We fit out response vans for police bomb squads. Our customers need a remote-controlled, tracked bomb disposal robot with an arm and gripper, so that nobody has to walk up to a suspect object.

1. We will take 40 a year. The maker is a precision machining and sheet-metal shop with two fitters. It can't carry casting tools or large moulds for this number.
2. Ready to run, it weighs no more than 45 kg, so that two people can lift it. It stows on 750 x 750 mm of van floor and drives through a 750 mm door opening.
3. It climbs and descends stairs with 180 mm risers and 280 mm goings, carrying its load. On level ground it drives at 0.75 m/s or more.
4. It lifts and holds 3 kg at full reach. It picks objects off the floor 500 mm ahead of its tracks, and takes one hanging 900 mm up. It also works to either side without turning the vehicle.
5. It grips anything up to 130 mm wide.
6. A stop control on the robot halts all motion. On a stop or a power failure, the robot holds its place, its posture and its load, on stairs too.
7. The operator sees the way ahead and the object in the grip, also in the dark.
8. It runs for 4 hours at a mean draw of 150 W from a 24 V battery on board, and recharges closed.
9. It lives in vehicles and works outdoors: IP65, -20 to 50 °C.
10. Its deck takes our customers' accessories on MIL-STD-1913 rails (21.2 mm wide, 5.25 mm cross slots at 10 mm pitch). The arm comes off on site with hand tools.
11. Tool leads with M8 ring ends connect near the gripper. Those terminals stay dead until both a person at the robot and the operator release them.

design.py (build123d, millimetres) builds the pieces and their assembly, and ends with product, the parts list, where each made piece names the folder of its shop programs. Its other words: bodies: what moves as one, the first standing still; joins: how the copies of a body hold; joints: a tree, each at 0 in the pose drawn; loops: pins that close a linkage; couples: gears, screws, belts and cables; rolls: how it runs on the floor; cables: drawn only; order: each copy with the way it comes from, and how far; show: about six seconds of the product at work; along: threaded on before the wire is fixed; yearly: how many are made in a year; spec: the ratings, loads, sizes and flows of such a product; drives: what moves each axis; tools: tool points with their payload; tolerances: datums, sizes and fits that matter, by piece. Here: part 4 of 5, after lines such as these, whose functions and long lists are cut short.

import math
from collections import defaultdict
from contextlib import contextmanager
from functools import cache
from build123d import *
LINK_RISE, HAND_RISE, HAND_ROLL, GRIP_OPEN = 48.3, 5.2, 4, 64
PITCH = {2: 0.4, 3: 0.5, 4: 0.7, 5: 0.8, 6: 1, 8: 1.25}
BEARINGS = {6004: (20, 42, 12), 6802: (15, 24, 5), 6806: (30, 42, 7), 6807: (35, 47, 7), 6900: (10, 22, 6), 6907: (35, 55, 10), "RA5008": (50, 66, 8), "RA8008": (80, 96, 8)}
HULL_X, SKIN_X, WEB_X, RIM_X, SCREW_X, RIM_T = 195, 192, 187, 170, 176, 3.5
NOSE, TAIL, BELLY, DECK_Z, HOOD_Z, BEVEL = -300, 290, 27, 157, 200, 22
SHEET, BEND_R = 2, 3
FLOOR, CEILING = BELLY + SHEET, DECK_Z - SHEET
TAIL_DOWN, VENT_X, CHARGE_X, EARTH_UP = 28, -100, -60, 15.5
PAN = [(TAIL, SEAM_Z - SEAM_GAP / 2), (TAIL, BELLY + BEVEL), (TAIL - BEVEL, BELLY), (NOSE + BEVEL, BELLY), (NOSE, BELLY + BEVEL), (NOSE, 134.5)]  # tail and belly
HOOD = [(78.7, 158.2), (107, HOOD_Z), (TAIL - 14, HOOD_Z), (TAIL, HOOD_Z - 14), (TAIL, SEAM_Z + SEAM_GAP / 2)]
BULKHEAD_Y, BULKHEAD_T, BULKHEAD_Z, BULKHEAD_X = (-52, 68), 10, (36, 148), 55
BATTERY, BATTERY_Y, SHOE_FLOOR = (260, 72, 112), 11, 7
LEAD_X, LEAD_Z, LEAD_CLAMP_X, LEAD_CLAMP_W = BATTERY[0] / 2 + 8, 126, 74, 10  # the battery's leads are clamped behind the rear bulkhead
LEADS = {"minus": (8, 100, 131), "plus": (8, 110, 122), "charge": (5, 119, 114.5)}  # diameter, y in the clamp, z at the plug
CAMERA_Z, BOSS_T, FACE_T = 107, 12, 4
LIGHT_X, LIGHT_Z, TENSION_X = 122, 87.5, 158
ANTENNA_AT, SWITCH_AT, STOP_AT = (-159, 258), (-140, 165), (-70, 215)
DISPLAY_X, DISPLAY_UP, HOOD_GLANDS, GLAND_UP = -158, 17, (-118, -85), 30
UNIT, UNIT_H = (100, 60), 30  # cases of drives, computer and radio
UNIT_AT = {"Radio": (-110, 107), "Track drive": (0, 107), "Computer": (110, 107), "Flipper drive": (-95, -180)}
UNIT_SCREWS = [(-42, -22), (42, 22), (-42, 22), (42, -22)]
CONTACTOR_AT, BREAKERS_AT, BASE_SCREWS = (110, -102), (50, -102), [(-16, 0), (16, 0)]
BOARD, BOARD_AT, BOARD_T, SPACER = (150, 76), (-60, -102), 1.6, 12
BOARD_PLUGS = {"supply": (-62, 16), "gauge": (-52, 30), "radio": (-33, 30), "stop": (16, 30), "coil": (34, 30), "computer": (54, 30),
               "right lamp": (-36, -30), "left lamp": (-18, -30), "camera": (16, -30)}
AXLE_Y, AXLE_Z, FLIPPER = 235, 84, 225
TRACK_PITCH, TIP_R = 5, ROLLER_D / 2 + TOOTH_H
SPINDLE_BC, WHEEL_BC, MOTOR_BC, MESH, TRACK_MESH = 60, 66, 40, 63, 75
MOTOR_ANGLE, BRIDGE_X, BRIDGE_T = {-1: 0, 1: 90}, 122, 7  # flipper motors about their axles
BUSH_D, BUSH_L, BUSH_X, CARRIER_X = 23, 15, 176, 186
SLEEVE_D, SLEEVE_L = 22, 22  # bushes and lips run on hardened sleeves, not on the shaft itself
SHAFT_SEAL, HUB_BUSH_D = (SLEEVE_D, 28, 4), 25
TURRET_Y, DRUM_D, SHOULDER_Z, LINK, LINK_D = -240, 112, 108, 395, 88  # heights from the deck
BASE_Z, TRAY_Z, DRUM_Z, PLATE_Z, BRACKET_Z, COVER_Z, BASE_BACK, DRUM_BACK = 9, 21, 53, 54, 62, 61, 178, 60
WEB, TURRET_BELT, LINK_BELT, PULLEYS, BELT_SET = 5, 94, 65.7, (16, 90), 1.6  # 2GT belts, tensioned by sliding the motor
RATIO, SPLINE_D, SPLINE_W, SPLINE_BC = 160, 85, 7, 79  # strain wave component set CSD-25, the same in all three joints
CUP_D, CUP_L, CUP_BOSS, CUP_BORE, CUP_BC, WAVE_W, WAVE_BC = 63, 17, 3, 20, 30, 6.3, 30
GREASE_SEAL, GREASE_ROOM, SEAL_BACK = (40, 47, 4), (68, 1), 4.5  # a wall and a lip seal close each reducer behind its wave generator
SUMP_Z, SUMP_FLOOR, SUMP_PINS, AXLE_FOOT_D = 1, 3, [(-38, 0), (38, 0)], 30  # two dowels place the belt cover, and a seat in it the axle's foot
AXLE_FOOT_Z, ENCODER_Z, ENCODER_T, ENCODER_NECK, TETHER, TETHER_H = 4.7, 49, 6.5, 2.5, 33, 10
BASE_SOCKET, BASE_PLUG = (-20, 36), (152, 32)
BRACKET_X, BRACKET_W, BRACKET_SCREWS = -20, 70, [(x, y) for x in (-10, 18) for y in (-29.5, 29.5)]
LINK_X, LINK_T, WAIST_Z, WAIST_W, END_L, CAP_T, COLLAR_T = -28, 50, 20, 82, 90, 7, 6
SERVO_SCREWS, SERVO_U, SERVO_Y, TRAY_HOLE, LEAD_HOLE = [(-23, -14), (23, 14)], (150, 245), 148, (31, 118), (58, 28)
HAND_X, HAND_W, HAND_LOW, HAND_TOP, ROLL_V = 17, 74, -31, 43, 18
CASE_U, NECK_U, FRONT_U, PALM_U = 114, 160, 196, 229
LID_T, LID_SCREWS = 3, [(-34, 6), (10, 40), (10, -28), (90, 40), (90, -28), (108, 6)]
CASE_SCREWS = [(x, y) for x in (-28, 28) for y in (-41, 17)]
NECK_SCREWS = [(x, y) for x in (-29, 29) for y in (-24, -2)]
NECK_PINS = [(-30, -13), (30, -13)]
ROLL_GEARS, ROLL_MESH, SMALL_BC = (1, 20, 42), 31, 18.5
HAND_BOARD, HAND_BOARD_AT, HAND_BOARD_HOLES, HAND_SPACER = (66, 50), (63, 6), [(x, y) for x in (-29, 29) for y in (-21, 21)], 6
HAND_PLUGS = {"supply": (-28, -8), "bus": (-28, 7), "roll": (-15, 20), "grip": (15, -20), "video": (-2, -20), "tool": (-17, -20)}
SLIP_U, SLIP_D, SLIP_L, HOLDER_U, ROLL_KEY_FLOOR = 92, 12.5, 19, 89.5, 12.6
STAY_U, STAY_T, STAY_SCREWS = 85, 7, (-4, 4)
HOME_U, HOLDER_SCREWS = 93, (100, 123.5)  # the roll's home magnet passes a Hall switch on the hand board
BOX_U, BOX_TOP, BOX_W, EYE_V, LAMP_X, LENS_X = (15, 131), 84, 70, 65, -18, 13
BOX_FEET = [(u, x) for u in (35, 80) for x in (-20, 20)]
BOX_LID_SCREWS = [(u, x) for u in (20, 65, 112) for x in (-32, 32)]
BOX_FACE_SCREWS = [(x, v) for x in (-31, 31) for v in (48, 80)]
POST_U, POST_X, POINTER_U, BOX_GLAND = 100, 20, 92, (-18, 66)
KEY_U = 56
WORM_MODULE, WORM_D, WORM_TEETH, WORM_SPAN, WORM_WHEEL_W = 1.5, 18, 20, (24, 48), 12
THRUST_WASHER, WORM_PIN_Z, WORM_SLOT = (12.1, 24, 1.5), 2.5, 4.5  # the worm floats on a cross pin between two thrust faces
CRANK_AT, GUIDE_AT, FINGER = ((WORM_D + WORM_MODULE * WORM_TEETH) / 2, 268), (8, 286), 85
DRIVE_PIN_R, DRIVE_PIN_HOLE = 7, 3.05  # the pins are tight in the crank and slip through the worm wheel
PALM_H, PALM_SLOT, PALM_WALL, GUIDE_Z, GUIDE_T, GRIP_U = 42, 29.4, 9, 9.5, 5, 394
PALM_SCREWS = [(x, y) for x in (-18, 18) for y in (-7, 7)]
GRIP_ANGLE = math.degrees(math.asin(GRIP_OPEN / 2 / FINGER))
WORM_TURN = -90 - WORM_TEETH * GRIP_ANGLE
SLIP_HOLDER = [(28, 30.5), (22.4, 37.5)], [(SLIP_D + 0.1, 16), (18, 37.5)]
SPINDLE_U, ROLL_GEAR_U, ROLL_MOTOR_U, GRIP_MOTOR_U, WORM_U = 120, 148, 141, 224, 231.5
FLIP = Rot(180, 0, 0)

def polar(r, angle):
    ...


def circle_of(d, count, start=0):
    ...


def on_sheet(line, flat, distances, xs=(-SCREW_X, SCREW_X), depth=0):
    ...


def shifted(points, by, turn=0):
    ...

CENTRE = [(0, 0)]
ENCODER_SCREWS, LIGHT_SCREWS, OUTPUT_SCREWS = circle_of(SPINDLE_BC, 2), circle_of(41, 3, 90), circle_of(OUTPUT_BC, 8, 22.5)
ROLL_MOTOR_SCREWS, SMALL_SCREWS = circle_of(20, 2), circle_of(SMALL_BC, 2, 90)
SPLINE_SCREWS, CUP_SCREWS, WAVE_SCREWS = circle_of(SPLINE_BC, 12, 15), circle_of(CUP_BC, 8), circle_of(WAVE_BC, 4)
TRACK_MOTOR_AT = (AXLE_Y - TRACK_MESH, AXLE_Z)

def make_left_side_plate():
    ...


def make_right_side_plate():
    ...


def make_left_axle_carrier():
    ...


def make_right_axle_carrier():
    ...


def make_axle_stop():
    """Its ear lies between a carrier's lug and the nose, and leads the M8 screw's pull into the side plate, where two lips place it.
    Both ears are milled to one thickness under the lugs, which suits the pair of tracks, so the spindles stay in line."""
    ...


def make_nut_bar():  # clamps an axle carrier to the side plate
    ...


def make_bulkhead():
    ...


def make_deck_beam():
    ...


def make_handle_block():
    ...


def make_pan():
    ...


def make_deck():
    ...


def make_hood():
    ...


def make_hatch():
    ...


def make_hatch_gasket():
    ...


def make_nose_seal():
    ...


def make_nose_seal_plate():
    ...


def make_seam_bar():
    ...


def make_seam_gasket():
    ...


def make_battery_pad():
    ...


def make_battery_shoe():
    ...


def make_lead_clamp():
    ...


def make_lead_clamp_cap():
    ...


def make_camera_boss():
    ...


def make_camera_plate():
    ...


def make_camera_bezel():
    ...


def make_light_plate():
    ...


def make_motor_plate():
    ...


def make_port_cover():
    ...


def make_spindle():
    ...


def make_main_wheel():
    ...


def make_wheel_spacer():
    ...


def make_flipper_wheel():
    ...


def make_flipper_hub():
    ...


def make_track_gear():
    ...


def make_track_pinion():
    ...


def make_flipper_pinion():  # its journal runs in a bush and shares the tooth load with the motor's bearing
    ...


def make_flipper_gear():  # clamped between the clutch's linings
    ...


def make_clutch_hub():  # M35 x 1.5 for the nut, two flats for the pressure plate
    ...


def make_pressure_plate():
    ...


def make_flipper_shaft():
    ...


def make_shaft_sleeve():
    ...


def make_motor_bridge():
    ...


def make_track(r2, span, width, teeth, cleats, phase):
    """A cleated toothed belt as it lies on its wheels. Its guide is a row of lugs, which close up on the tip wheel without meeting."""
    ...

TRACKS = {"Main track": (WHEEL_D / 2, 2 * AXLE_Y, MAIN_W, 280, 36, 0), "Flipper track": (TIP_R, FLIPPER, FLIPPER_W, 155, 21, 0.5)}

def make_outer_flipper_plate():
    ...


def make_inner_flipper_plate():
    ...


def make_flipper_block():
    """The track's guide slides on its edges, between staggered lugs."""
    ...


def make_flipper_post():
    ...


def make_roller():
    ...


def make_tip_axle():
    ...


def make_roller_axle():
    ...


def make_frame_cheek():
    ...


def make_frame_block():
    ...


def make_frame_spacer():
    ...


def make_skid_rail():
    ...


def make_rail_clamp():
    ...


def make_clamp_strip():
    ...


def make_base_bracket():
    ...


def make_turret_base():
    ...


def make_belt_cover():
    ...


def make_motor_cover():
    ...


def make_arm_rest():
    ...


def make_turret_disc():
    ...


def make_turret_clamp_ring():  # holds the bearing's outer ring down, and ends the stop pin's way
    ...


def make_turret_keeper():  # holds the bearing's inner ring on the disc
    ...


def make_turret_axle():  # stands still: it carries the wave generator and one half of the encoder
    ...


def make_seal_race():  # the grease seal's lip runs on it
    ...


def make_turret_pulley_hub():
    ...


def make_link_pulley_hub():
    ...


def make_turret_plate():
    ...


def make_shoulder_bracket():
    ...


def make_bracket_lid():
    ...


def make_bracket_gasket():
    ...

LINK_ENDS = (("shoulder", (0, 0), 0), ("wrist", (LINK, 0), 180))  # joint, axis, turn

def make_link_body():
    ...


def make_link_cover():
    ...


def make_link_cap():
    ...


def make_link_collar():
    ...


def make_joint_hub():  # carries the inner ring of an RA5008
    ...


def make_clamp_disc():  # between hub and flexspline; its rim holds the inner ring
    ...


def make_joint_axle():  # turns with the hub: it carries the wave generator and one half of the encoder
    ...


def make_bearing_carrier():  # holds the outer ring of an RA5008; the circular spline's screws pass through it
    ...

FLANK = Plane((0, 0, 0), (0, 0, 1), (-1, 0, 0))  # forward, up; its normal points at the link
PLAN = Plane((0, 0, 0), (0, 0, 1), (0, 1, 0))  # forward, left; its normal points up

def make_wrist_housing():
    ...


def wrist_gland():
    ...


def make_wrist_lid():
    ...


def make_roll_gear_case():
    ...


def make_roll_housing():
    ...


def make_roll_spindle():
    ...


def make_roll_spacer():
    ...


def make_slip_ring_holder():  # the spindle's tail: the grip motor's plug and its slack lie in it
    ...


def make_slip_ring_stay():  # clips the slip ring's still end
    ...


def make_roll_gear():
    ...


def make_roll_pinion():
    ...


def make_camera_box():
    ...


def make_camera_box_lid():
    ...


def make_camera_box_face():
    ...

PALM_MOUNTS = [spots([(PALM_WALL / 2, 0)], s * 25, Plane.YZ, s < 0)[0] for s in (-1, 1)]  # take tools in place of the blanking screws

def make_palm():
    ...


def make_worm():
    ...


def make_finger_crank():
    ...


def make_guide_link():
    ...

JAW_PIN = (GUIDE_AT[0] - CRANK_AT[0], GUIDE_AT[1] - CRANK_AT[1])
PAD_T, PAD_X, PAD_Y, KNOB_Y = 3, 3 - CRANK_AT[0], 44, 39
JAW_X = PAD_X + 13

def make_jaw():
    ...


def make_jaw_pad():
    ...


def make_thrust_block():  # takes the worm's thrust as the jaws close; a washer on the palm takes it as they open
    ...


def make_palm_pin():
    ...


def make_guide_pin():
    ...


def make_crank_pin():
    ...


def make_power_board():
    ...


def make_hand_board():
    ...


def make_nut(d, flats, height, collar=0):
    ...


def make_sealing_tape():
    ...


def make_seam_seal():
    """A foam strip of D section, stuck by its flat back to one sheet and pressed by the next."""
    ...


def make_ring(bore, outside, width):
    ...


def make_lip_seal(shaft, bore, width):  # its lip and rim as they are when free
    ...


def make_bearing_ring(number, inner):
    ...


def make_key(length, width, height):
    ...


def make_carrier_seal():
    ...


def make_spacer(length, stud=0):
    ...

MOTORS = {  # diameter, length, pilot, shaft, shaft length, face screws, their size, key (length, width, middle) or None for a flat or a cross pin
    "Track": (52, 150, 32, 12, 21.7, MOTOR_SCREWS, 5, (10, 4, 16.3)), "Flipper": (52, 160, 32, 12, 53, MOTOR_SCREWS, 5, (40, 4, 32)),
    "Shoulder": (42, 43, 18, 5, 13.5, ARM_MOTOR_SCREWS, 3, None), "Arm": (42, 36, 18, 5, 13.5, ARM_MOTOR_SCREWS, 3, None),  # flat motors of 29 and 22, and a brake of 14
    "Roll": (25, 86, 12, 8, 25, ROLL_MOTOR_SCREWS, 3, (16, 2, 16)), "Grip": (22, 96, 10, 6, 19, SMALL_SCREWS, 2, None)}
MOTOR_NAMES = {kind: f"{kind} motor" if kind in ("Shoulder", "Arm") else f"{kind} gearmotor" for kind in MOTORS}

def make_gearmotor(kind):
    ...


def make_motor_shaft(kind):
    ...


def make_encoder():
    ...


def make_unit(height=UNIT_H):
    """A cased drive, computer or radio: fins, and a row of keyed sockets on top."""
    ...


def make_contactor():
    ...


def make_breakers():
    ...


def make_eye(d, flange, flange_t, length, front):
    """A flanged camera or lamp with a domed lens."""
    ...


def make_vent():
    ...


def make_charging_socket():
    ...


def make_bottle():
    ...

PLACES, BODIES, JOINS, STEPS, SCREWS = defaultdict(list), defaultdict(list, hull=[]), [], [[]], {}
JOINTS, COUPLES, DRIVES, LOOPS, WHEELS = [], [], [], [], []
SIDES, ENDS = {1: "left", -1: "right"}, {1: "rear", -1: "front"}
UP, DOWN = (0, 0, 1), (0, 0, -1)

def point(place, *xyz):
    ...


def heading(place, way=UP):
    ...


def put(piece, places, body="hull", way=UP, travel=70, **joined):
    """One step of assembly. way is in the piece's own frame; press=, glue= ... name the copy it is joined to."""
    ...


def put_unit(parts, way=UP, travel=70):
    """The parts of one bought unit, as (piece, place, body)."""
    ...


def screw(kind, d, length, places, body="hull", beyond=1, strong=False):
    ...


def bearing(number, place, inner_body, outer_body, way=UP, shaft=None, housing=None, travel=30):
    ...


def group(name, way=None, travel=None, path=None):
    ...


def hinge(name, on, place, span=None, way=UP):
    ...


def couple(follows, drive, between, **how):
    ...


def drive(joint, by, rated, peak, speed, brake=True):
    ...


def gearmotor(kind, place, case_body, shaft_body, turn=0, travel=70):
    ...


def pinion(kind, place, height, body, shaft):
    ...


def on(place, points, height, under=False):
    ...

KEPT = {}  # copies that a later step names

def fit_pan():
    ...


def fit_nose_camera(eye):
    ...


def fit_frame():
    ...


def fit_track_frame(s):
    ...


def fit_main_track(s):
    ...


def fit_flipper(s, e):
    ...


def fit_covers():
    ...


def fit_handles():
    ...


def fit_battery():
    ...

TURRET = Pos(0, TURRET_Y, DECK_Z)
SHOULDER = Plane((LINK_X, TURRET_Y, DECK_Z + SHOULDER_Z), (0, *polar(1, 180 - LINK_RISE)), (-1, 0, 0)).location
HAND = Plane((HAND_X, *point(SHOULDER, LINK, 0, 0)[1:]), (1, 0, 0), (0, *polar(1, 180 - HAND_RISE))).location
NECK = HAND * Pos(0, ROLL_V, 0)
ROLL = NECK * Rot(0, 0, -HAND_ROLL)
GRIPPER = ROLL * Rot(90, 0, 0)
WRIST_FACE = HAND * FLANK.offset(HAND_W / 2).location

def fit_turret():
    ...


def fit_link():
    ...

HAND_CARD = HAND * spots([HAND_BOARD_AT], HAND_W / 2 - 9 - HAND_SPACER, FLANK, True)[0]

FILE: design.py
def fit_wrist():
    body, side, top = "wrist", HAND * FLANK.location, HAND * PLAN.location
    put("Wrist housing", HAND, body, (1, 0, 0))
    screw("Cap", 5, 16, on(WRIST_FACE, OUTPUT_SCREWS, -5, True), body, strong=True)
    put("Hand board spacer", on(HAND_CARD, HAND_BOARD_HOLES, -HAND_SPACER), body)
    put("Hand board", HAND_CARD, body)
    screw("Button", 3, 6, on(HAND_CARD, HAND_BOARD_HOLES, BOARD_T), body)
    put("Gland M8", HAND * wrist_gland(), body)
    motor_at, turn = NECK * Pos(0, -ROLL_MESH, ROLL_MOTOR_U), HAND_ROLL * ROLL_GEARS[2] / ROLL_GEARS[1]
    with group("roll drive", heading(HAND), 70):
        case = put("Roll gear case", NECK * Pos(0, 0, CASE_U), body)
        motor = gearmotor("Roll", motor_at, body, "roll motor", turn)
        screw("Flat", 3, 10, on(motor_at, ROLL_MOTOR_SCREWS, 5), body)
        small = pinion("Roll", motor_at * Rot(0, 0, turn), ROLL_GEAR_U - ROLL_MOTOR_U, "roll motor", motor[1])
        put("Dowel 3x14", on(NECK, NECK_PINS, NECK_U - 7), body, press=case)
    screw("Cap", 4, 16, on(NECK, CASE_SCREWS, CASE_U + 8), body)
    with group("roll spindle", heading(HAND), 90):
        spindle = put("Roll spindle", ROLL * Pos(0, 0, SPINDLE_U), "hand roll")
        bearing(6806, ROLL * Pos(0, 0, FRONT_U - 7), "hand roll", body, DOWN, spindle, travel=80)
        put("Roll spacer", ROLL * Pos(0, 0, NECK_U + 7), "hand roll", DOWN)
        put("Roll housing", NECK * Pos(0, 0, NECK_U), body, DOWN, 80)
        bearing(6806, ROLL * Pos(0, 0, NECK_U), "hand roll", body, DOWN, spindle, travel=50)
        put("Key 4x10", on(ROLL * Plane.YZ.location, [(0, ROLL_GEAR_U + 6)], ROLL_KEY_FLOOR), "hand roll", travel=10)
        large = put("Roll gear", ROLL * Pos(0, 0, ROLL_GEAR_U), "hand roll", DOWN)
        put("Circlip 30", ROLL * Pos(0, 0, ROLL_GEAR_U - 1.55), "hand roll", DOWN)
        KEPT["grip motor"] = gearmotor("Grip", ROLL * Pos(0, 0, GRIP_MOTOR_U), "hand roll", "worm", WORM_TURN, 135)
        drive("grip", KEPT["grip motor"], 15, 21, 12)  # both fingers together
        screw("Cap", 2, 6, on(ROLL, SMALL_SCREWS, PALM_U - 2.2), "hand roll")
        with group("slip ring", heading(ROLL, DOWN), 20):
            holder = put("Slip ring holder", ROLL * Pos(0, 0, HOLDER_U), "hand roll")
            still = put_unit([("Slip ring", ROLL * Pos(0, 0, SLIP_U), "hand roll"), ("Slip ring rotor", NECK * Pos(0, 0, STAY_U - STAY_T / 2), body)], DOWN, 30)[1]
            put("Home magnet", on(ROLL * Plane.YZ.location, [(0, HOME_U)], -9.8, True), "hand roll", travel=10, press=holder)
            screw("Set", 3, 6, on(ROLL * Plane.YZ.location, [(0, HOLDER_SCREWS[0])], SLIP_D / 2 + 6), "hand roll", 3)
        screw("Set", 3, 4, on(ROLL * Plane.YZ.location, [(0, HOLDER_SCREWS[1])], SLIP_HOLDER[0][1][0] / 2 + 4), "hand roll")
    screw("Cap", 4, 30, on(NECK, NECK_SCREWS, NECK_U + 22), body)
    put("Slip ring stay", NECK * Pos(0, 0, STAY_U), body, (1, 0, 0), snap=still)
    screw("Flat", 3, 12, on(top, [(STAY_U, x) for x in STAY_SCREWS], HAND_TOP), body)
    hinge("hand roll", body, ROLL * Pos(0, 0, FRONT_U))
    hinge("roll motor", body, motor_at)
    couple("roll motor", "hand roll", [small, large], ratio=-ROLL_GEARS[2] / ROLL_GEARS[1])
    drive("hand roll", motor, 8, 11, 90)
    put("Wrist lid", side * Pos(0, 0, -HAND_W / 2), body, DOWN)
    screw("Button", 3, 8, on(side, LID_SCREWS, -HAND_W / 2, True), body)
    put("Camera box", HAND, body, (0, 1, 0))
    lock, = on(side, [(KEY_U, EYE_V)], -BOX_W / 2, True)
    put("Key switch", lock, body, travel=20)
    put("Panel nut M12", on(lock, CENTRE, -6, True), body, travel=15)
    put("Tool safety unit", top * Pos(0, 0, HAND_TOP + 3), body)
    screw("Button", 3, 10, on(top, BOX_FEET, HAND_TOP + 5), body)
    put("Gland M8", on(HAND, [BOX_GLAND], BOX_U[0], True), body, travel=8)
    front = HAND * Pos(0, 0, BOX_U[1])
    put("Lamp", front * Pos(LAMP_X, EYE_V), body)
    put("Hand camera", front * Pos(LENS_X, EYE_V), body)
    put("Camera box face", front, body)
    screw("Button", 3, 8, on(front, BOX_FACE_SCREWS, FACE_T), body)
    put("Pointer", HAND * Pos(BOX_W / 2 + 15, EYE_V, POINTER_U), body, (1, 0, 0))
    screw("Button", 3, 8, on(side, [(POINTER_U, EYE_V), (POINTER_U - 14, EYE_V)], -BOX_W / 2 - 3, True), body)
    with group("camera box lid", heading(top), 30):
        put("Camera box lid", top * Pos(0, 0, BOX_TOP), body)
        for colour, x in (("Black", -POST_X), ("Red", POST_X)):
            put(f"{colour} terminal", top * Pos(POST_U, x, BOX_TOP + 2), body)
            put("Thin nut M8", on(top, [(POST_U, x)], BOX_TOP, True), body)
    screw("Cap", 3, 8, on(top, BOX_LID_SCREWS, BOX_TOP + 2), body)


def fit_gripper():
    quarter = 90 / WORM_TEETH
    palm = GRIPPER * Pos(0, PALM_U, 0)
    worm_at = ROLL * Pos(0, 0, WORM_U) * Rot(0, 0, WORM_TURN)
    put("Dowel 2x12", on(worm_at * Plane.YZ.location, [(0, WORM_PIN_Z)], -6), "worm", travel=15, glue=KEPT["grip motor"][1])
    put("Palm", palm, "hand roll", (0, 1, 0))
    screw("Cap", 4, 16, on(ROLL, PALM_SCREWS, PALM_U + PALM_WALL), "hand roll")
    screw("Button", 3, 6, [palm * at for at in PALM_MOUNTS], "hand roll")
    put("Thrust washer", ROLL * Pos(0, 0, PALM_U + PALM_WALL), "hand roll")
    worm = put("Worm", worm_at, "worm")
    put("Thrust block", GRIPPER * Pos(0, GUIDE_AT[1], 0), "hand roll", (0, 1, 0))
    hinge("worm", "hand roll", worm_at)

    def pin(piece, place, grip, body):
        put(piece, place * Pos(0, 0, -grip / 2 - 2), body, DOWN)
        put("E-clip", place * Pos(0, 0, grip / 2 + 0.12) * Rot(0, 0, 90), body, (1, 0, 0), 8)

    widest = math.degrees(math.asin(75 / FINGER))
    for s, crank, wheel_turn in ((1, "grip", Rot(0, 0, 90 - quarter)), (-1, "right finger", Rot(0, 0, 90 + quarter) * FLIP)):
        half, swing, upright = GRIPPER * Rot(0, 90 - 90 * s, 0), Rot(0, 0, -GRIP_ANGLE), Rot(0, 90 - 90 * s, 0)
        root, pivot = half * Pos(*CRANK_AT), half * Pos(*GUIDE_AT)
        tip, guide, jaw = root * Pos(*polar(FINGER, 90 - GRIP_ANGLE)), f"{SIDES[s]} guide", f"{SIDES[s]} jaw"
        with group(f"{SIDES[s]} finger", heading(half, (1, 0, 0)), 50):
            fork = put("Finger crank", root * swing, crank)
            wheel = put("Worm wheel", root * swing * wheel_turn * Pos(0, 0, -WORM_WHEEL_W / 2), crank, (*polar(-1, quarter), 0), 40)
            put("Dowel 3x18", on(root * swing, circle_of(2 * DRIVE_PIN_R, 2, 90), -9), crank, press=fork)
            blade = put("Jaw", tip, jaw, (0, 1, 0))
            put("Crank pin", tip * Pos(0, 0, 0.3 - GUIDE_Z), jaw, glue=blade)
            put("Jaw pad", on(tip * Plane.YZ.location, [(PAD_Y, 0)], PAD_X, True), jaw, glue=blade)
            screw("Button", 10, 12, on(tip * Plane.YZ.location, [(KNOB_Y, 0)], JAW_X), jaw)
        pin("Palm pin", root * upright, PALM_H, "hand roll")
        put("Guide link", [pivot * swing * Pos(0, 0, z) for z in (GUIDE_Z, -GUIDE_Z - GUIDE_T)], guide, (*polar(1, GRIP_ANGLE), 0))
        pin("Palm pin", pivot * upright, PALM_H, "hand roll")
        pin("Guide pin", tip * Pos(*JAW_PIN) * upright, 2 * (GUIDE_Z + GUIDE_T), guide)
        hinge(crank, "hand roll", root, [-GRIP_ANGLE, widest - GRIP_ANGLE] if s > 0 else None, DOWN)
        hinge(guide, "hand roll", pivot, way=DOWN)
        hinge(jaw, crank, tip)
        LOOPS.append({"between": [guide, jaw], "at": point(tip, *JAW_PIN, 0), "axis": heading(tip)})
        if s > 0:
            couple("worm", crank, [worm, wheel], ratio=-WORM_TEETH)
        else:
            couple(crank, "worm", [wheel, worm], ratio=-1 / WORM_TEETH)


nose = fit_pan()
fit_frame()
for side in SIDES:
    fit_track_frame(side)
    fit_main_track(side)
    for end in ENDS:
        fit_flipper(side, end)
fit_covers()
fit_nose_camera(nose)
fit_turret()
fit_handles()
fit_link()
fit_wrist()
fit_gripper()
fit_battery()
put("Bottle", GRIPPER * Pos(0, GRIP_U, 0) * FLIP, "bottle", (0, -1, 0))
JOINTS.append({"name": "bottle", "type": "slide", "on": "hand roll", "moves": "bottle", "at": point(ROLL, 0, 0, GRIP_U), "axis": heading(ROLL), "range": [0, 80], "loose": True})


# ================================================================ the product
TAN, BLACK, BRIGHT, FLAKE = "#c4a877 paint", "#161618 anodised", "aluminium", "#1c1c1e zinc flake"
AL, HARD_AL, SHEET_AL, POM, STEEL, STAINLESS = "aluminium 6061-T6", "aluminium 7075-T6", "aluminium 5052-H32", "acetal (POM)", "alloy steel 42CrMo4", "stainless steel 303"
MADE = {
    (AL, BLACK): ["Left side plate", "Right side plate", "Camera plate", "Light plate", "Main wheel", "Frame cheek", "Frame block", "Frame spacer", "Rail clamp",
                  "Clamp strip", "Turret base", "Belt cover", "Link body", "Roll gear case", "Roll housing", "Camera box", "Camera box face"],
    (AL, TAN): ["Camera boss", "Base bracket", "Motor cover", "Turret plate", "Shoulder bracket", "Link cover", "Link cap", "Link collar", "Wrist housing", "Wrist lid"],
    (AL, BRIGHT): ["Bulkhead", "Deck beam", "Handle block", "Camera bezel", "Motor bridge", "Seam bar", "Wheel spacer", "Roll spacer", "Turret pulley hub", "Link pulley hub"],
    (HARD_AL, BRIGHT): ["Left axle carrier", "Right axle carrier", "Axle stop", "Nut bar", "Turret clamp ring", "Bearing carrier", "Clamp disc"],
    (SHEET_AL, BRIGHT): ["Nose seal plate", "Turret keeper"],
    (HARD_AL, TAN): ["Outer flipper plate", "Inner flipper plate"],
    (HARD_AL, BLACK): ["Spindle", "Flipper hub", "Flipper post", "Clutch hub", "Flipper shaft", "Turret disc", "Joint hub", "Joint axle", "Roll spindle", "Palm", "Finger crank", "Guide link", "Jaw"],
    (SHEET_AL, TAN): ["Pan", "Deck", "Hood", "Hatch", "Motor plate", "Port cover", "Bracket lid", "Camera box lid"],
    (POM, "black plastic"): ["Battery shoe", "Lead clamp", "Lead clamp cap", "Flipper wheel", "Flipper block", "Roller", "Skid rail", "Slip ring holder", "Slip ring stay"],
    (STEEL, FLAKE): ["Track pinion", "Track gear"],
    (STEEL, "blackened steel"): ["Flipper gear", "Flipper pinion", "Roll gear", "Roll pinion"],
    (STAINLESS, "stainless steel"): ["Tip axle", "Roller axle", "Turret axle", "Guide pin", "Crank pin"],
    ("stainless steel 420", "stainless steel"): ["Palm pin", "Worm", "Shaft sleeve", "Seal race"],
    ("structural steel S355", "blackened steel"): ["Pressure plate"],
    ("phosphor bronze", "bronze"): ["Thrust block"],
    ("rubber EPDM", "black rubber"): ["Arm rest", "Jaw pad"],
    ("foam", "black foam"): ["Hatch gasket", "Bracket gasket", "Seam gasket", "Nose seal", "Battery pad"],
    ("FR4", "green plastic"): ["Power board", "Hand board"]}
PIECES = {name: {"folder": name.lower().replace(" ", "_"), "material": material, "finish": finish} for (material, finish), names in MADE.items() for name in names}
DARK_SCREWS = ("M4x50", "M4x55", "M5x40", "M5x20", "M10x12", "ISO10642 M3x8")
PIECES.update({name: {"bought": size, "finish": FLAKE if size.endswith(DARK_SCREWS) else "zinc flake" if "12.9" in name else "stainless steel"} for name, size in SCREWS.items()})

PIECES.update({name: {"bought": size} for name, size in {
    "Clinch nut M3": "CLINCH M3", "Clinch nut M4": "CLINCH M4", "Thin nut M8": "ISO4035 M8", "Panel nut M12": "ISO4035 M12x1.5", "Lock nut M4": "ISO10511 M4", "Lock nut M5": "ISO7040 M5",
    "Lock nut M3": "ISO10511 M3", "Clinch stud M3": "STUD M3x15", "Home magnet": "MAGNET 4x4", "Dowel 2x12": "ISO2338 2x12", "Dowel 4x12": "ISO2338 4x12", "Dowel 3x14": "ISO2338 3x14", "Dowel 3x18": "ISO2338 3x18", "E-clip": "DIN6799 3.2",
    "O-ring 104": "ORING 104x2", "O-ring 50": "ORING 50x2", "Gland M12": "GLAND M12",
    **{f"Bearing {n} {ring}": f"BEARING {n}" for n in (6004, 6900) for ring in ("inner", "outer")}}.items()})
PIECES["E-clip"]["finish"], PIECES["Clinch stud M3"]["finish"] = "stainless steel", TAN


def threads(d, points, start, end, male=False, pitch=None):
    return [{"male": male, "d": d, "pitch": pitch or PITCH.get(d, 1.5), "from": [x, y, start], "to": [x, y, end]} for x, y in points]


def buy(name, what, grams, finish="steel", material="steel", **more):
    PIECES[name] = {"bought": what, "grams": grams, "finish": finish, "material": material, **more}


BALL, BALL_C3, CROSS = "sealed ball bearing {}-2RS", "sealed ball bearing {}-2RS C3", "sealed cross roller bearing {} UU C1"
for number, kind, grams in ((6802, BALL, 7), (6806, BALL, 26), (6807, BALL_C3, 30), (6907, BALL, 75), ("RA5008", CROSS, 80), ("RA8008", CROSS, 110)):
    for ring, share in (("inner", 0.35), ("outer", 0.65)):
        buy(f"Bearing {number} {ring}", (kind + ", {} x {} x {}").format(number, *BEARINGS[number]), round(grams * share))
for kind, what, grams in (
        ("Track", "brushless gear motor 24 V 300 W, planetary 7:1, 5.5 N m, with encoder and spring brake 1 N m", 1550),
        ("Flipper", "brushless gear motor 24 V 80 W, planetary 230:1, 30 N m (45 peak), long shaft, with encoder and spring brake 0.4 N m", 1420),
        ("Shoulder", "flat brushless motor 24 V 80 W, 0.15 N m, with Hall sensors and thin spring brake 0.2 N m", 250),
        ("Arm", "flat brushless motor 24 V 50 W, 0.09 N m, with Hall sensors and thin spring brake 0.2 N m", 210),
        ("Roll", "DC gear motor 24 V 20 W, planetary 231:1, 4 N m, with encoder, spring brake 0.05 N m and suppression capacitors", 215),
        ("Grip", "DC gear motor 24 V 15 W, planetary 186:1, 2.2 N m, cross-drilled shaft, with encoder, spring brake 0.02 N m and suppression capacitors", 175)):
    screws, size = MOTORS[kind][5:7]
    shaft = 35 if size == 5 else 6
    buy(MOTOR_NAMES[kind], what, grams - shaft, threads=threads(size, screws, 0, -2 * size - 1))
    buy(f"{MOTOR_NAMES[kind]} shaft", what, shaft)
REDUCER = f"strain wave reducer, component set CSD-25-{RATIO}-2A, 75 N m mean, 123 N m peak"
buy("Circular spline", REDUCER, 115)
buy("Flexspline", REDUCER, 40)
buy("Wave generator", REDUCER, 85, threads=threads(3, WAVE_SCREWS, 0, WAVE_W))
for name, what, grams in (("Radio", "COFDM data and video radio 12 V 10 W, with socket for an outside antenna", 240),
                          ("Track drive", "two-channel brushless drive 24 V 2 x 30 A, CAN, brake outputs", 260),
                          ("Flipper drive", "two-channel brushless drive 24 V 2 x 10 A, CAN, brake outputs", 220),
                          ("Computer", "embedded computer 24 V 15 W with inertial sensor, CAN, Ethernet and two video inputs", 320)):
    buy(name, what, grams, "aluminium", "aluminium", threads=threads(3, UNIT_SCREWS, 0, 9))
for part, grams, finish in (("base", 260, "black plastic"), ("ferrule", 35, "stainless steel"), ("rod", 55, "#9a9d9c plastic"), ("cap", 8, "stainless steel")):
    buy(f"Antenna {part}", "glass fibre antenna 2.4 GHz on a spring base, M12 stud", grams, finish, "glass fibre")
PIECES["Antenna base"]["threads"] = threads(12, CENTRE, 0, -13, True)
for name, what, grams in (("Main switch", "rotary battery switch 32 V 100 A with a 5 A tap fuse on its load stud", 95), ("Stop button", "latching emergency stop button 24 V 6 A", 40)):
    buy(name, f"{what}, IP65 head for a 22 mm hole", 45, "black plastic", "PA6", threads=threads(22, CENTRE, 0, -14, True))
    buy(f"{name} contacts", f"contact block of {what}", grams, "black plastic", "PA6", threads=threads(22, CENTRE, 0, 13))
for colour in ("Black", "Red"):
    buy(f"{colour} terminal", f"insulated binding post M8 30 A, {colour.lower()}", 9, f"{colour.lower()} plastic", "PA6", threads=threads(8, CENTRE, 0, -8, True))
for name, sizes, grams in (("Key 4x40", "4 x 4 x 40", 5), ("Key 4x10", "4 x 4 x 10", 1.2), ("Key 2x16", "2 x 2 x 16", 0.5)):
    buy(name, f"parallel key DIN 6885 {sizes}", grams)
buy("Flipper encoder", "hollow shaft absolute encoder, 20 bore, 5 V, with clamp ring", 60, "black plastic", "aluminium")
buy("Flipper encoder rotor", PIECES["Flipper encoder"]["bought"], 25)
buy("Slip ring", "capsule slip ring 12.5, 8 ways of 2 A, with a keyed plug on each side", 6, "black plastic", "PA6")
buy("Slip ring rotor", PIECES["Slip ring"]["bought"], 3, "black plastic", "PA6")
buy("Handle end", "tubular carrying handle, 20 tube", 45, "#2b2c30 plastic", "PA6-GF30")
buy("Handle tube", PIECES["Handle end"]["bought"], 25, "aluminium", "aluminium")
buy("Deck rail", "Picatinny rail MIL-STD-1913, 238 long", 90, BLACK, "aluminium")
buy("Battery", "lithium-ion battery 24 V 25 Ah with protection board, thermistor, 100 A fuse, 15 A charging fuse, keyed plug and two lifting loops", 3980, "#23406e plastic", "ABS")
buy("Battery plug", PIECES["Battery"]["bought"], 40, "black plastic", "PA6")
buy("Contactor", "sealed DC contactor 100 A, coil 24 V 3 W", 160, "black plastic", "PA6", threads=threads(3, BASE_SCREWS, 0, 9))
buy("Breakers", "block of two self-resetting circuit breakers 32 V, 20 A and 15 A, with a return bar", 50, "black plastic", "PA6", threads=threads(3, BASE_SCREWS, 0, 9))
buy("Servo drive", "brushless servo drive 24 V 10 A, CAN, brake output", 40, "aluminium", "aluminium")
buy("Nose camera", "drive camera 12 V 2 W, flanged", 90, "black plastic", "aluminium")
buy("Hand camera", "gripper camera 12 V 1 W, flanged", 20, "black plastic", "aluminium")
buy("Camera window", "glass window 41.8 x 2", 7, "clear", "glass")
buy("Lamp", "sealed LED lamp 12 V 2 W, flanged", 18, "chrome", "aluminium")
buy("Pointer", "aiming laser (class 2) and infrared light 12 V 1 W, common plus and a return for each, with foot", 55, BLACK, "aluminium")
buy("Display", "sealed battery gauge 24 V, M12 stud", 15, "#d5d8d8 plastic", "PC", threads=threads(12, CENTRE, 0, -11, True))
buy("Vent", "membrane breather vent M12", 4, "black plastic", "PA6", threads=threads(12, CENTRE, 0, -10, True))
buy("Elbow plug", "keyed M12 panel socket with angled plug, 16 A", 20, "black plastic", "PA6", threads=threads(12, CENTRE, 0, -7, True))
buy("Straight plug", "keyed M12 panel socket with straight plug, CAN and video", 18, "black plastic", "PA6", threads=threads(12, CENTRE, 0, -7, True))
for hole in (9, 14):
    buy(f"Cable bush {hole}", f"push-in cable bush for a hole of {hole}", 0.3, "black plastic", "PA6")
buy("Gland M8", "cable gland M8", 6, "chrome", "brass", threads=threads(8, CENTRE, 0, -5.3, True))
buy("Dowel 6x32", "heavy-duty coiled pin ISO 8748 6 x 32, 30 kN in double shear", 5, material="spring steel")
buy("Stop pin", "heavy-duty coiled pin ISO 8748 5 x 10, 20 kN in double shear", 1, material="spring steel")
buy("Sealing washer M8", "bonded sealing washer M8", 2, "stainless steel", "stainless steel")
buy("Sealing tape", "self-adhesive closed-cell EPDM foam tape 3 x 2", 1.5, "black foam", "foam")
buy("Seam seal", "self-adhesive closed-cell EPDM foam strip 6 x 6", 2, "black foam", "foam")
buy("Carrier seal", "O-ring 66 x 2, laid in an oval groove", 0.8, "black rubber", "rubber NBR")
buy("Sealing washer M6", "bonded sealing washer M6", 1, "stainless steel", "stainless steel")
buy("Charging socket", "keyed M12 panel socket 16 A with sealing cap, IP67", 15, "black plastic", "PA6", threads=threads(12, CENTRE, 0, -12, True))
buy("Tool safety unit", "certified, potted safety unit for the tool terminals, 24 V 2 W, CAN: both poles open and shorted together while safe", 55, "black plastic", "PA6")
buy("Key switch", "sealed two-pole key switch M12, 24 V 1 A", 14, "chrome", "brass", threads=threads(12, CENTRE, 0, -14, True))
buy("Joint encoder", "hollow shaft absolute encoder 38 x 6.5, 15 bore, 5 to 24 V, with clamp ring and tether", 16, "black plastic", "aluminium")
buy("Joint encoder rotor", PIECES["Joint encoder"]["bought"], 6)
buy("Encoder spacer", "hexagon spacer M3 x 10 with stud", 2, threads=threads(3, CENTRE, TETHER_H, 1) + threads(3, CENTRE, 0, -5, True))
buy("Axle bush", "sintered bronze bush 15 x 20 x 15", 14, "bronze", "bronze")
buy("Thrust washer", "thrust washer 12 x 24 x 1.5", 4, "bronze", "bronze")
buy("Worm wheel", f"throated worm wheel CuSn12Ni, module {WORM_MODULE}, {WORM_TEETH} teeth, for an {WORM_D} worm, bored and drilled to order", 72, "bronze", "bronze")
# The belt maker winds the cords under tension on a toothed drum, cures the sleeve round, and slits it. Left and right are cut side by side, and match to 0.2 in length.
for (name, (_, _, width, teeth, cleats, _)), grams in zip(TRACKS.items(), (925, 485)):
    buy(name, f"endless toothed track belt {teeth * TRACK_PITCH} x {width}, {TRACK_PITCH} mm pitch, drum-wound aramid cords, nylon-faced teeth, notched guide, {cleats} cleats, in matched pairs",
        grams, "black rubber", "rubber EPDM")
buy("Shaft seal 22", "rotary shaft lip seal {} x {} x {}, with dust lip".format(*SHAFT_SEAL), 2, "black rubber", "rubber NBR")
buy("Shaft seal 40", "rotary shaft lip seal {} x {} x {}, springless".format(*GREASE_SEAL), 3, "black rubber", "rubber NBR")
buy("Shaft seal 12", "rotary shaft lip seal 12 x 22 x 5", 3, "black rubber", "rubber NBR")
buy("Shaft bush", "plain bearing bush 20 x 23 x 15", 12, "bronze", "bronze")
buy("Hub bush", f"plain bearing bush {SLEEVE_D} x {HUB_BUSH_D} x {BUSH_L}, with grease pockets", 13, "bronze", "bronze")
buy("Circlip 32", "circlip DIN 471 32 x 1.5", 4, material="spring steel", flexible=True)
buy("Circlip 35", "circlip DIN 471 35 x 1.5", 5, material="spring steel", flexible=True)
buy("Circlip 30", "circlip DIN 471 30 x 1.5", 4, material="spring steel", flexible=True)
buy("Clutch lining", "friction lining 80 x 56 x 2", 11, "#5a4a3a plastic", "phenolic laminate")
buy("Disc spring", "disc spring DIN 2093 B 71, 71 x 36 x 2.5", 57, material="spring steel")
buy("Clutch nut", "shaft nut M35 x 1.5 with locking screw", 65, threads=threads(35, CENTRE, 0, 8))
buy("Washer M6", "large washer ISO 7093 M6", 3, "stainless steel", "stainless steel")
buy("Board spacer", "hexagon spacer M3 x 12", 2, threads=threads(3, CENTRE, 0, SPACER))
buy("Hand board spacer", "hexagon spacer M3 x 6 with stud", 1, threads=threads(3, CENTRE, HAND_SPACER, 1) + threads(3, CENTRE, 0, -4, True))
buy("Large pulley", "timing pulley 2GT, 90 teeth, bored and drilled to order", 41, "aluminium", "aluminium")
buy("Small pulley", "timing pulley 2GT, 16 teeth, D bore", 2, "aluminium", "aluminium")
buy("Bottle", "half-litre PET bottle of water", 520, "clear", "PET", prop=True)
buy("Turret belt", "toothed belt 300-2GT-6", 5, "black rubber", "rubber CR")
buy("Link belt", "toothed belt 246-2GT-6", 4, "black rubber", "rubber CR")


def cable(d, *runs, bend=3.1, finish="black rubber"):
    """Runs are (body, frame, corners); the corners are rounded to a radius of `bend` diameters."""
    stops = [(body, Vector(*point(frame, *p))) for body, frame, points in runs for p in points]
    legs = [b - a for (_, a), (_, b) in zip(stops, stops[1:])]
    wanted = [0, *[bend * d * math.tan(math.radians(a.get_angle(b) / 2)) for a, b in zip(legs, legs[1:])], 0]
    room = [1, *[min(1, (leg.length - 0.5) / (a + b + 0.01)) for leg, a, b in zip(legs, wanted, wanted[1:])], 1]
    setbacks = [want * min(a, b) for want, a, b in zip(wanted, room, room[1:])]
    through = []
    for k, leg in enumerate(legs):
        for end, sign in ((k, 1), (k + 1, -1)):
            if setbacks[end] > 0.2 or sign < 0 or not k:
                through.append([stops[end][0], list(stops[end][1] + leg.normalized() * sign * setbacks[end]), list(leg.normalized())])
    return {"d": d, "finish": finish, "through": through}


def wire(d, *points, **more):
    return cable(d, ("hull", Pos(), points), **more)


def socket(unit, k, rise=18):
    """Out of one of a cased unit's four sockets."""
    (x, y), z = UNIT_AT[unit], FLOOR + UNIT_H + 8
    return [(x - 33 + 22 * k, y - 21, z + h) for h in (0, rise)]


def plug(name, rise=32):
    (x, y), = shifted([BOARD_PLUGS[name]], BOARD_AT)
    return [(x, y, FLOOR + SPACER + BOARD_T + h) for h in (1, rise)]


def stud(side, rise=18):
    return [(CONTACTOR_AT[0] + 12 * side, CONTACTOR_AT[1], FLOOR + 44 + h) for h in (0, rise)]


def lane(x, z):
    """Rearward past the battery, through the windows of both bulkheads."""
    return [(x, BULKHEAD_Y[0] - 8, z), (x, BULKHEAD_Y[1] + 8, z)]


def under(at, dx=0, drop=20):
    return [(at[0] + dx, at[1], HOOD_Z - SHEET - 32 - h) for h in (0, drop)]


def hand_plug(name, rise=16):
    return "wrist", HAND_CARD, [(*HAND_PLUGS[name], BOARD_T + h) for h in (1, rise)]


def back(run):
    return run[0], run[1], run[2][::-1]


CORES = [(-3.9, -2.3), (-1.3, -3), (1.3, -3), (3.9, -2.3)]  # across the arm, and in its axles: 24 V, return, CAN pair, video


def under_the_belt(v, w, spread=0):
    """From the turret's drive, through its tray and along the belt cover's floor, to under the turret's axle."""
    (x, y), u, low = TRAY_HOLE, v + spread, SUMP_Z + 2.3
    return "hull", TURRET, [(12 + u, SERVO_Y - 8, TRAY_Z + 20), (12 + u, SERVO_Y - 8, 54), (x + v, y + w + 1.5, 54), (x + v, y + w + 1.5, low + 1),
                            (x + 1.2 * u, y - 12, low + 1), (u, 58, low + 1), (u, 44, low), (u, w + 10, low), (v, w, low)]


def up_the_arm(v, w):
    """From the turret's drive through the axles of turret and shoulder to the shoulder's drive. The cores part under the axle for the encoder's lead."""
    return cable(2.5, under_the_belt(v, w, math.copysign(1, v)),
                 ("turret", TURRET, [(v, w, 70), (2 - w, v, 90), (2 - w, v, SHOULDER_Z), (BRACKET_X, v, SHOULDER_Z)]),
                 ("shoulder", SHOULDER, [(w, v, 54), *over_the_belt(v, w, 8)]))


def over_the_belt(v, w, aside):
    """From the mouth of a joint's axle to its drive."""
    return [(w, v, 73.1), (95, v, 73.1), (SERVO_U[0] - 12, v + aside, 64), (SERVO_U[0] - 12, v + aside, WAIST_Z + 26)]


def to_the_hand(v, w):
    _, card, ends = hand_plug("supply" if v < 0 else "bus", 22)
    return cable(2.5, ("shoulder", SHOULDER * Pos(LINK, 0, 0) * Rot(0, 0, 180), [*over_the_belt(v, w, -8)[::-1], (w, v, 54)]),
                 ("wrist", HAND, [(-HAND_W / 2, -v, 0), (2, -v, 0)]), ("wrist", card, [(x, y + v, z) for x, y, z in ends[::-1]]))


def link_leads(at, turn):
    """From a joint's drive to its motor and to its encoder."""
    end, u, v = SHOULDER * Pos(*at) * Rot(0, 0, turn), SERVO_U[0] - 12, 8 if turn else -8
    return [cable(3, ("shoulder", end, [(u, v, WAIST_Z + 26), (u, v, 60), (98, 28, 62), (*LEAD_HOLE, 62), (*LEAD_HOLE, 26), (60, 19, 14)])),
            cable(2, ("shoulder", end, [(u - 3, v, WAIST_Z + 26), (u - 3, v, 64), (60, -12, 64), (15, -11, 64)]))]


def box_lead():
    """From the hand board, through both glands and the loop between them, into the camera box. No core of it reaches the tool terminals."""
    return cable(4, hand_plug("video"), ("wrist", HAND, [(-4, 24, 30)]), ("wrist", HAND * wrist_gland(), [(0, 0, -28), (0, 0, 32.3)]),
                 ("wrist", HAND, [(*BOX_GLAND, 88), CAMERA_BACK]), bend=2.3)


def breaker(k, side, rise=14):
    """Out of a breaker's tab: side 1 is fed, -1 feeds."""
    return [(BREAKERS_AT[0] + 14 * k, BREAKERS_AT[1] + 10 * side, FLOOR + 28 + h) for h in (0, rise)]


def battery_lead(name):
    """Out of the pack's plug, through the bulkhead's window and at once inboard, away from the flipper gear, through the clamp."""
    _, y, z = LEADS[name]
    return [(LEAD_X, BATTERY_Y + 12, z), (LEAD_X, y, z), (LEAD_X - 28, y, z), (LEAD_CLAMP_X + 12, y, LEAD_Z), (LEAD_CLAMP_X - 12, y, LEAD_Z)]


RED, CAMERA_BACK = {"finish": "red rubber"}, (LENS_X, EYE_V, BOX_U[1] - 23)
BASE_FEEDS = on_sheet(HOOD, 0, [GLAND_UP], HOOD_GLANDS)
CHARGE_AT, = on_sheet(PAN, 0, [TAIL_DOWN], [CHARGE_X])
CABLES = [
    wire(8, *battery_lead("plus"), (-80, 128, 131), *under(SWITCH_AT, 10, 35)[::-1], **RED),
    wire(8, *battery_lead("minus"), *socket("Track drive", 2.8, 59)[::-1]),
    cable(5, ("hull", Pos(), [*battery_lead("charge"), (20, 140, 120)]), ("hull", CHARGE_AT, [(0, 0, -100), (0, 0, -12)])),
    wire(8, *stud(-1, 57), (-153, -102, 130), (-153, 100, 130), *under(SWITCH_AT, -10, 36)[::-1], **RED),
    wire(3, *plug("supply"), *lane(-155, 116), *under(SWITCH_AT, -3, 44)[::-1], **RED),
    wire(3, *plug("supply", 36), (-40, -80, 80), *breaker(0, 1, 23)[::-1]),
    wire(8, *stud(1, 39), (152, -66, 112), (152, 112, 106), *socket("Track drive", 3.2, 38)[::-1], **RED),
    wire(6, *stud(1, 26), *breaker(1, 1, 42)[::-1], **RED),
    wire(6, *socket("Track drive", 0, 49), (-142, 100, 116), (-142, -84, 116), *breaker(-1, 1, 59)[::-1]),
    *[wire(10, *socket("Track drive", 1.5 + s / 2, 40), (58 * s, 143, 100)) for s in SIDES],
    *[wire(5, *socket("Track drive", 1.5 + s / 6, 20), (6 * s, *TRACK_MOTOR_AT), (s * (WEB_X - MOTORS["Track"][1]), *TRACK_MOTOR_AT)) for s in SIDES],
    wire(7, *breaker(0, -1, 62), *socket("Flipper drive", 3, 52)[::-1], **RED),
    wire(6, *socket("Flipper drive", 2, 22), (BRIDGE_X - MOTORS["Flipper"][1], MESH - AXLE_Y, AXLE_Z)),
    wire(6, *socket("Flipper drive", 1, 39), *lane(-145, 106), (-110, 125, 118), (-80, AXLE_Y, AXLE_Z + MESH), (BRIDGE_X - MOTORS["Flipper"][1], AXLE_Y, AXLE_Z + MESH)),
    wire(3, *socket("Flipper drive", 0, 12), (-145, -196, 90), (-159, 24 - AXLE_Y, AXLE_Z)),
    wire(3, *socket("Flipper drive", 0), (-145, -170, 104), *lane(-155, 107), (-156, 130, 117), (-156, 195, 118), (-156, AXLE_Y - 17, AXLE_Z + 17)),
    wire(3, *socket("Flipper drive", 3, 24), (-40, -170, 118), (120, -125, 120), *lane(145, 100), *socket("Computer", 3)[::-1]),
    wire(3, *socket("Computer", 0, 12), (55, 86, 90), *socket("Track drive", 3, 12)[::-1]),
    wire(4, *socket("Computer", 0), (50, 100, 98), (0, 104, 118), (-55, 96, 108), *socket("Radio", 3)[::-1]),
    wire(4, *plug("computer"), (60, -74, 90), (128, -74, 90), *lane(145, 90), (134, 88, 92), *socket("Computer", 2, 14)[::-1]),
    wire(3, *plug("radio"), (-125, -74, 88), *lane(-145, 88), *socket("Radio", 0, 12)[::-1]),
    wire(3, *plug("stop"), (-125, -76, 96), *lane(-145, 96), (-100, 128, 135), *under(STOP_AT, drop=14)[::-1]),
    wire(3, *plug("coil"), (20, -98, 78), (70, -102, 66), (CONTACTOR_AT[0] - 23, CONTACTOR_AT[1], FLOOR + 26)),
    cable(3, ("hull", Pos(), [*plug("gauge"), (-135, -78, 98), *lane(-155, 98), (-160, 108, 135)]), ("hull", on_sheet(HOOD, 0, [DISPLAY_UP], [DISPLAY_X])[0], [(0, 0, -22), (0, 0, -11)])),
    wire(3, *socket("Radio", 1), (-122, 125, 116), (-125, 200, 124), *[(*ANTENNA_AT, HOOD_Z - h) for h in (40, 13)]),
    wire(3, *plug("right lamp"), (-100, -170, 106), (-LIGHT_X, -245, 106), (-LIGHT_X, -270, LIGHT_Z), (-LIGHT_X, NOSE + 20, LIGHT_Z)),
    wire(3, *plug("left lamp"), (-56, -165, 112), (0, -215, 116), (100, -256, 104), (LIGHT_X, -272, LIGHT_Z), (LIGHT_X, NOSE + 20, LIGHT_Z)),
    wire(3, *plug("camera"), (-46, -160, 116), (-14, -215, 112), (-8, -250, CAMERA_Z), (-8, NOSE + 31, CAMERA_Z)),
    wire(3, (8, NOSE + 31, CAMERA_Z), (8, -250, CAMERA_Z), (20, -200, 117), (110, -130, 125), *lane(154, 100), (130, 98, 100), *socket("Computer", 1)[::-1]),
    *[up_the_arm(*core) for core in CORES], *[to_the_hand(*core) for core in CORES],
    *[cable(2.5, ("shoulder", SHOULDER, [(SERVO_U[0] + 12, v + 8, WAIST_Z + 26), (SERVO_U[0] + 12, v + 8, 60), (SERVO_U[1] - 12, v + 8, 60), (SERVO_U[1] - 12, v + 8, WAIST_Z + 26)])) for v, _ in CORES],
    *[lead for _, at, turn in LINK_ENDS for lead in link_leads(at, turn)],
    cable(6.5, ("hull", Pos(), [*breaker(-1, -1, 33), (-155, -98, 86), (-155, 100, 86), (HOOD_GLANDS[0], 134, 132)]), ("hull", BASE_FEEDS[0], [(0, 0, -36), (0, 0, 44)]),
          ("hull", TURRET, [(-80, 205, 68), *[(-DRUM_D / 2 - 13, BASE_PLUG[0], BASE_PLUG[1] + h) for h in (36, 13)]]), bend=6),
    cable(6.5, ("hull", Pos(), [*socket("Computer", 2, 30), (60, 116, 100), (HOOD_GLANDS[1], 140, 146)]), ("hull", BASE_FEEDS[1], [(0, 0, -16), (0, 0, 44)]),
          ("hull", TURRET, [(BASE_SOCKET[0], BASE_BACK + h, BASE_SOCKET[1]) for h in (44, 22)]), bend=6),
    cable(2.5, ("hull", TURRET, [(BASE_SOCKET[0], BASE_BACK - 7, BASE_SOCKET[1] + 2), (-14, SERVO_Y + 13, TRAY_Z + 18)])),
    *[cable(2.5, ("hull", TURRET, [(7 - DRUM_D / 2, BASE_PLUG[0] + v, BASE_PLUG[1]), (-38, BASE_PLUG[0] + v, BASE_PLUG[1]), (-26, SERVO_Y - 8 + v, TRAY_Z + 17), (-16.5, SERVO_Y - 8 + v, TRAY_Z + 17)])) for v in (-1.5, 1.5)],
    cable(3, ("hull", TURRET, [(-10, SERVO_Y - 14, TRAY_Z + 17), (-6, TURRET_BELT + 19, TRAY_Z + 20)])),
    # The turret encoder's lead loops through the shoulder bracket, and twists in the axle with the arm's cores on its way down to the turret's drive
    cable(2, under_the_belt(0, 1), ("turret", TURRET, [(0, 1, 70), (-4, 7, 94), (12, 11, 94), (11, 6, 76), (10, 4, ENCODER_Z + ENCODER_T)])),
    cable(3, hand_plug("roll", 13), ("wrist", NECK, [(0, -ROLL_MESH, ROLL_MOTOR_U - MOTORS["Roll"][1])])),
    cable(2, hand_plug("grip", 11), ("wrist", NECK, [(0, 14, 58), (0, 0, 58), (0, 0, STAY_U - STAY_T / 2)])),
    cable(2, ("hand roll", ROLL, [(0, 0, SLIP_U + SLIP_L), (3, 0, SPINDLE_U), (0, 0, GRIP_MOTOR_U - MOTORS["Grip"][1])])),
    box_lead(), cable(1.8, hand_plug("tool", 12), back(hand_plug("video", 12))),
    cable(1.8, ("wrist", HAND, [(*BOX_GLAND, 22), (-10, 62, 26), (-6, 60, BOX_FEET[0][0] - 3)])),
    cable(1.8, ("wrist", HAND, [(BOX_W / 2 - 18, EYE_V, KEY_U), (14, EYE_V, KEY_U)])),
    *[cable(1.8, ("wrist", HAND, [(8 * s, 64, BOX_FEET[-1][0] + 3), (15 * s, 68, 94), (s * POST_X, BOX_TOP - 6, POST_U)])) for s in SIDES],
    cable(1.8, ("wrist", HAND, [(LENS_X - 4, EYE_V - 4, BOX_U[1] - 23), (0, 58, 98), (LAMP_X + 4, 60, 100), (LAMP_X, EYE_V, BOX_U[1] - 20)])),
    # Three cores of the camera box's lead: 12 V, and the switched returns of laser and infrared light
    cable(1.8, ("wrist", HAND, [(*BOX_GLAND, 76), (-8, 71, 88), (16, EYE_V - 1, POINTER_U + 8), (24, EYE_V, POINTER_U + 12), (BOX_W / 2, EYE_V, POINTER_U + 12)]))]


def copies(name, piece):
    return [place * piece for place in PLACES[name]]


if __name__ == "__main__":
    assembly = Compound(children=[
        *copies("Pan", make_pan()),  # Pan
        *copies("Battery shoe", make_battery_shoe()),  # Battery shoe
        *copies("Lead clamp", make_lead_clamp()),  # Lead clamp
        *copies("Lead clamp cap", make_lead_clamp_cap()),  # Lead clamp cap
        *copies("Power board", make_power_board()),  # Power board
        *copies("Light plate", make_light_plate()),  # Light plate
        *copies("Left side plate", make_left_side_plate()),  # Left side plate
        *copies("Left axle carrier", make_left_axle_carrier()),  # Left axle carrier
        *copies("Right axle carrier", make_right_axle_carrier()),  # Right axle carrier
        *copies("Nut bar", make_nut_bar()),  # Nut bar
        *copies("Axle stop", make_axle_stop()),  # Axle stop
        *copies("Spindle", make_spindle()),  # Spindle
        *copies("Motor bridge", make_motor_bridge()),  # Motor bridge
        *copies("Flipper pinion", make_flipper_pinion()),  # Flipper pinion
        *copies("Port cover", make_port_cover()),  # Port cover
        *copies("Motor plate", make_motor_plate()),  # Motor plate
        *copies("Track pinion", make_track_pinion()),  # Track pinion
        *copies("Bulkhead", make_bulkhead()),  # Bulkhead
        *copies("Deck beam", make_deck_beam()),  # Deck beam
        *copies("Handle block", make_handle_block()),  # Handle block
        *copies("Right side plate", make_right_side_plate()),  # Right side plate
        *copies("Clutch hub", make_clutch_hub()),  # Clutch hub
        *copies("Pressure plate", make_pressure_plate()),  # Pressure plate
        *copies("Flipper gear", make_flipper_gear()),  # Flipper gear
        *copies("Flipper shaft", make_flipper_shaft()),  # Flipper shaft
        *copies("Shaft sleeve", make_shaft_sleeve()),  # Shaft sleeve
        *copies("Roller axle", make_roller_axle()),  # Roller axle
        *copies("Roller", make_roller()),  # Roller
        *copies("Frame cheek", make_frame_cheek()),  # Frame cheek
        *copies("Skid rail", make_skid_rail()),  # Skid rail
        *copies("Frame block", make_frame_block()),  # Frame block
        *copies("Frame spacer", make_frame_spacer()),  # Frame spacer
        *copies("Main wheel", make_main_wheel()),  # Main wheel
        *copies("Wheel spacer", make_wheel_spacer()),  # Wheel spacer
        *copies("Track gear", make_track_gear()),  # Track gear
        *copies("Flipper hub", make_flipper_hub()),  # Flipper hub
        *copies("Inner flipper plate", make_inner_flipper_plate()),  # Inner flipper plate
        *copies("Flipper wheel", make_flipper_wheel()),  # Flipper wheel
        *copies("Flipper block", make_flipper_block()),  # Flipper block
        *copies("Flipper post", make_flipper_post()),  # Flipper post
        *copies("Tip axle", make_tip_axle()),  # Tip axle
        *copies("Outer flipper plate", make_outer_flipper_plate()),  # Outer flipper plate
        *copies("Deck", make_deck()),  # Deck
        *copies("Hood", make_hood()),  # Hood
        *copies("Camera boss", make_camera_boss()),  # Camera boss
        *copies("Camera plate", make_camera_plate()),  # Camera plate
        *copies("Camera bezel", make_camera_bezel()),  # Camera bezel
        *copies("Rail clamp", make_rail_clamp()),  # Rail clamp
        *copies("Clamp strip", make_clamp_strip()),  # Clamp strip
        *copies("Turret base", make_turret_base()),  # Turret base
        *copies("Motor cover", make_motor_cover()),  # Motor cover
        *copies("Arm rest", make_arm_rest()),  # Arm rest
        *copies("Belt cover", make_belt_cover()),  # Belt cover
        *copies("Base bracket", make_base_bracket()),  # Base bracket
        *copies("Turret disc", make_turret_disc()),  # Turret disc
        *copies("Turret clamp ring", make_turret_clamp_ring()),  # Turret clamp ring
        *copies("Turret keeper", make_turret_keeper()),  # Turret keeper
        *copies("Turret axle", make_turret_axle()),  # Turret axle
        *copies("Turret pulley hub", make_turret_pulley_hub()),  # Turret pulley hub
        *copies("Seal race", make_seal_race()),  # Seal race
        *copies("Shoulder bracket", make_shoulder_bracket()),  # Shoulder bracket
        *copies("Turret plate", make_turret_plate()),  # Turret plate
        *copies("Link body", make_link_body()),  # Link body
        *copies("Link cap", make_link_cap()),  # Link cap
        *copies("Joint hub", make_joint_hub()),  # Joint hub
        *copies("Joint axle", make_joint_axle()),  # Joint axle
        *copies("Clamp disc", make_clamp_disc()),  # Clamp disc
        *copies("Bearing carrier", make_bearing_carrier()),  # Bearing carrier
        *copies("Link pulley hub", make_link_pulley_hub()),  # Link pulley hub
        *copies("Link collar", make_link_collar()),  # Link collar
        *copies("Bracket lid", make_bracket_lid()),  # Bracket lid
        *copies("Bracket gasket", make_bracket_gasket()),  # Bracket gasket
        *copies("Link cover", make_link_cover()),  # Link cover
        *copies("Wrist housing", make_wrist_housing()),  # Wrist housing
        *copies("Hand board", make_hand_board()),  # Hand board
        *copies("Roll gear case", make_roll_gear_case()),  # Roll gear case
        *copies("Roll pinion", make_roll_pinion()),  # Roll pinion
        *copies("Roll housing", make_roll_housing()),  # Roll housing
        *copies("Roll spindle", make_roll_spindle()),  # Roll spindle
        *copies("Roll spacer", make_roll_spacer()),  # Roll spacer
        *copies("Slip ring holder", make_slip_ring_holder()),  # Slip ring holder
        *copies("Slip ring stay", make_slip_ring_stay()),  # Slip ring stay

        *copies("Roll gear", make_roll_gear()),  # Roll gear
        *copies("Wrist lid", make_wrist_lid()),  # Wrist lid
        *copies("Camera box", make_camera_box()),  # Camera box
        *copies("Camera box face", make_camera_box_face()),  # Camera box face
        *copies("Camera box lid", make_camera_box_lid()),  # Camera box lid
        *copies("Palm", make_palm()),  # Palm
        *copies("Worm", make_worm()),  # Worm
        *copies("Thrust block", make_thrust_block()),  # Thrust block
        *copies("Finger crank", make_finger_crank()),  # Finger crank
        *copies("Jaw", make_jaw()),  # Jaw
        *copies("Crank pin", make_crank_pin()),  # Crank pin
        *copies("Jaw pad", make_jaw_pad()),  # Jaw pad
        *copies("Palm pin", make_palm_pin()),  # Palm pin
        *copies("Guide link", make_guide_link()),  # Guide link
        *copies("Guide pin", make_guide_pin()),  # Guide pin
        *copies("Hatch gasket", make_hatch_gasket()),  # Hatch gasket
        *copies("Nose seal", make_nose_seal()),  # Nose seal
        *copies("Nose seal plate", make_nose_seal_plate()),  # Nose seal plate
        *copies("Seam bar", make_seam_bar()),  # Seam bar
        *copies("Seam gasket", make_seam_gasket()),  # Seam gasket
        *copies("Hatch", make_hatch()),  # Hatch
        *copies("Battery pad", make_battery_pad()),  # Battery pad
        *copies("Bottle", make_bottle()),  # Bottle
        *copies("Main track", make_track(*TRACKS["Main track"])),  # Main track
        *copies("Flipper track", make_track(*TRACKS["Flipper track"])),  # Flipper track
        *copies("Radio", make_unit()),  # Radio
        *copies("Track drive", make_unit()),  # Track drive
        *copies("Computer", make_unit()),  # Computer
        *copies("Flipper drive", make_unit()),  # Flipper drive
        *copies("Contactor", make_contactor()),  # Contactor
        *copies("Breakers", make_breakers()),  # Breakers
        *copies("Board spacer", make_spacer(SPACER)),  # Board spacer
        *copies("Lamp", make_eye(20, 24.8, 2, 20, 4.5)),  # Lamp
        *copies("Sealing washer M8", make_ring(8.4, 16, 1.6)),  # Sealing washer M8
        *copies("Sealing washer M6", make_ring(6.4, 13, 1.6)),  # Sealing washer M6
        *copies("Carrier seal", make_carrier_seal()),  # Carrier seal
        *copies("Sealing tape", make_sealing_tape()),  # Sealing tape
        *copies("Seam seal", make_seam_seal()),  # Seam seal
        *copies("Vent", make_vent()),  # Vent
        *copies("Charging socket", make_charging_socket()),  # Charging socket
        *copies("Panel nut M12", make_nut(12, 18, 6)),  # Panel nut M12
        *copies("Bearing 6004 inner", make_bearing_ring(6004, True)),  # Bearing 6004 inner
        *copies("Bearing 6004 outer", make_bearing_ring(6004, False)),  # Bearing 6004 outer
        *copies("Flipper gearmotor", make_gearmotor("Flipper")),  # Flipper gearmotor
        *copies("Flipper gearmotor shaft", make_motor_shaft("Flipper")),  # Flipper gearmotor shaft
        *copies("Key 4x40", make_key(40, 4, 4)),  # Key 4x40
        *copies("Track gearmotor", make_gearmotor("Track")),  # Track gearmotor
        *copies("Track gearmotor shaft", make_motor_shaft("Track")),  # Track gearmotor shaft
        *copies("Shaft seal 12", make_lip_seal(12, 22, 5)),  # Shaft seal 12
        *copies("Shaft seal 22", make_lip_seal(*SHAFT_SEAL)),  # Shaft seal 22
        *copies("Shaft seal 40", make_lip_seal(*GREASE_SEAL)),  # Shaft seal 40
        *copies("Key 4x10", make_key(10, 4, 4)),  # Key 4x10
        *copies("Flipper encoder", make_encoder()),  # Flipper encoder
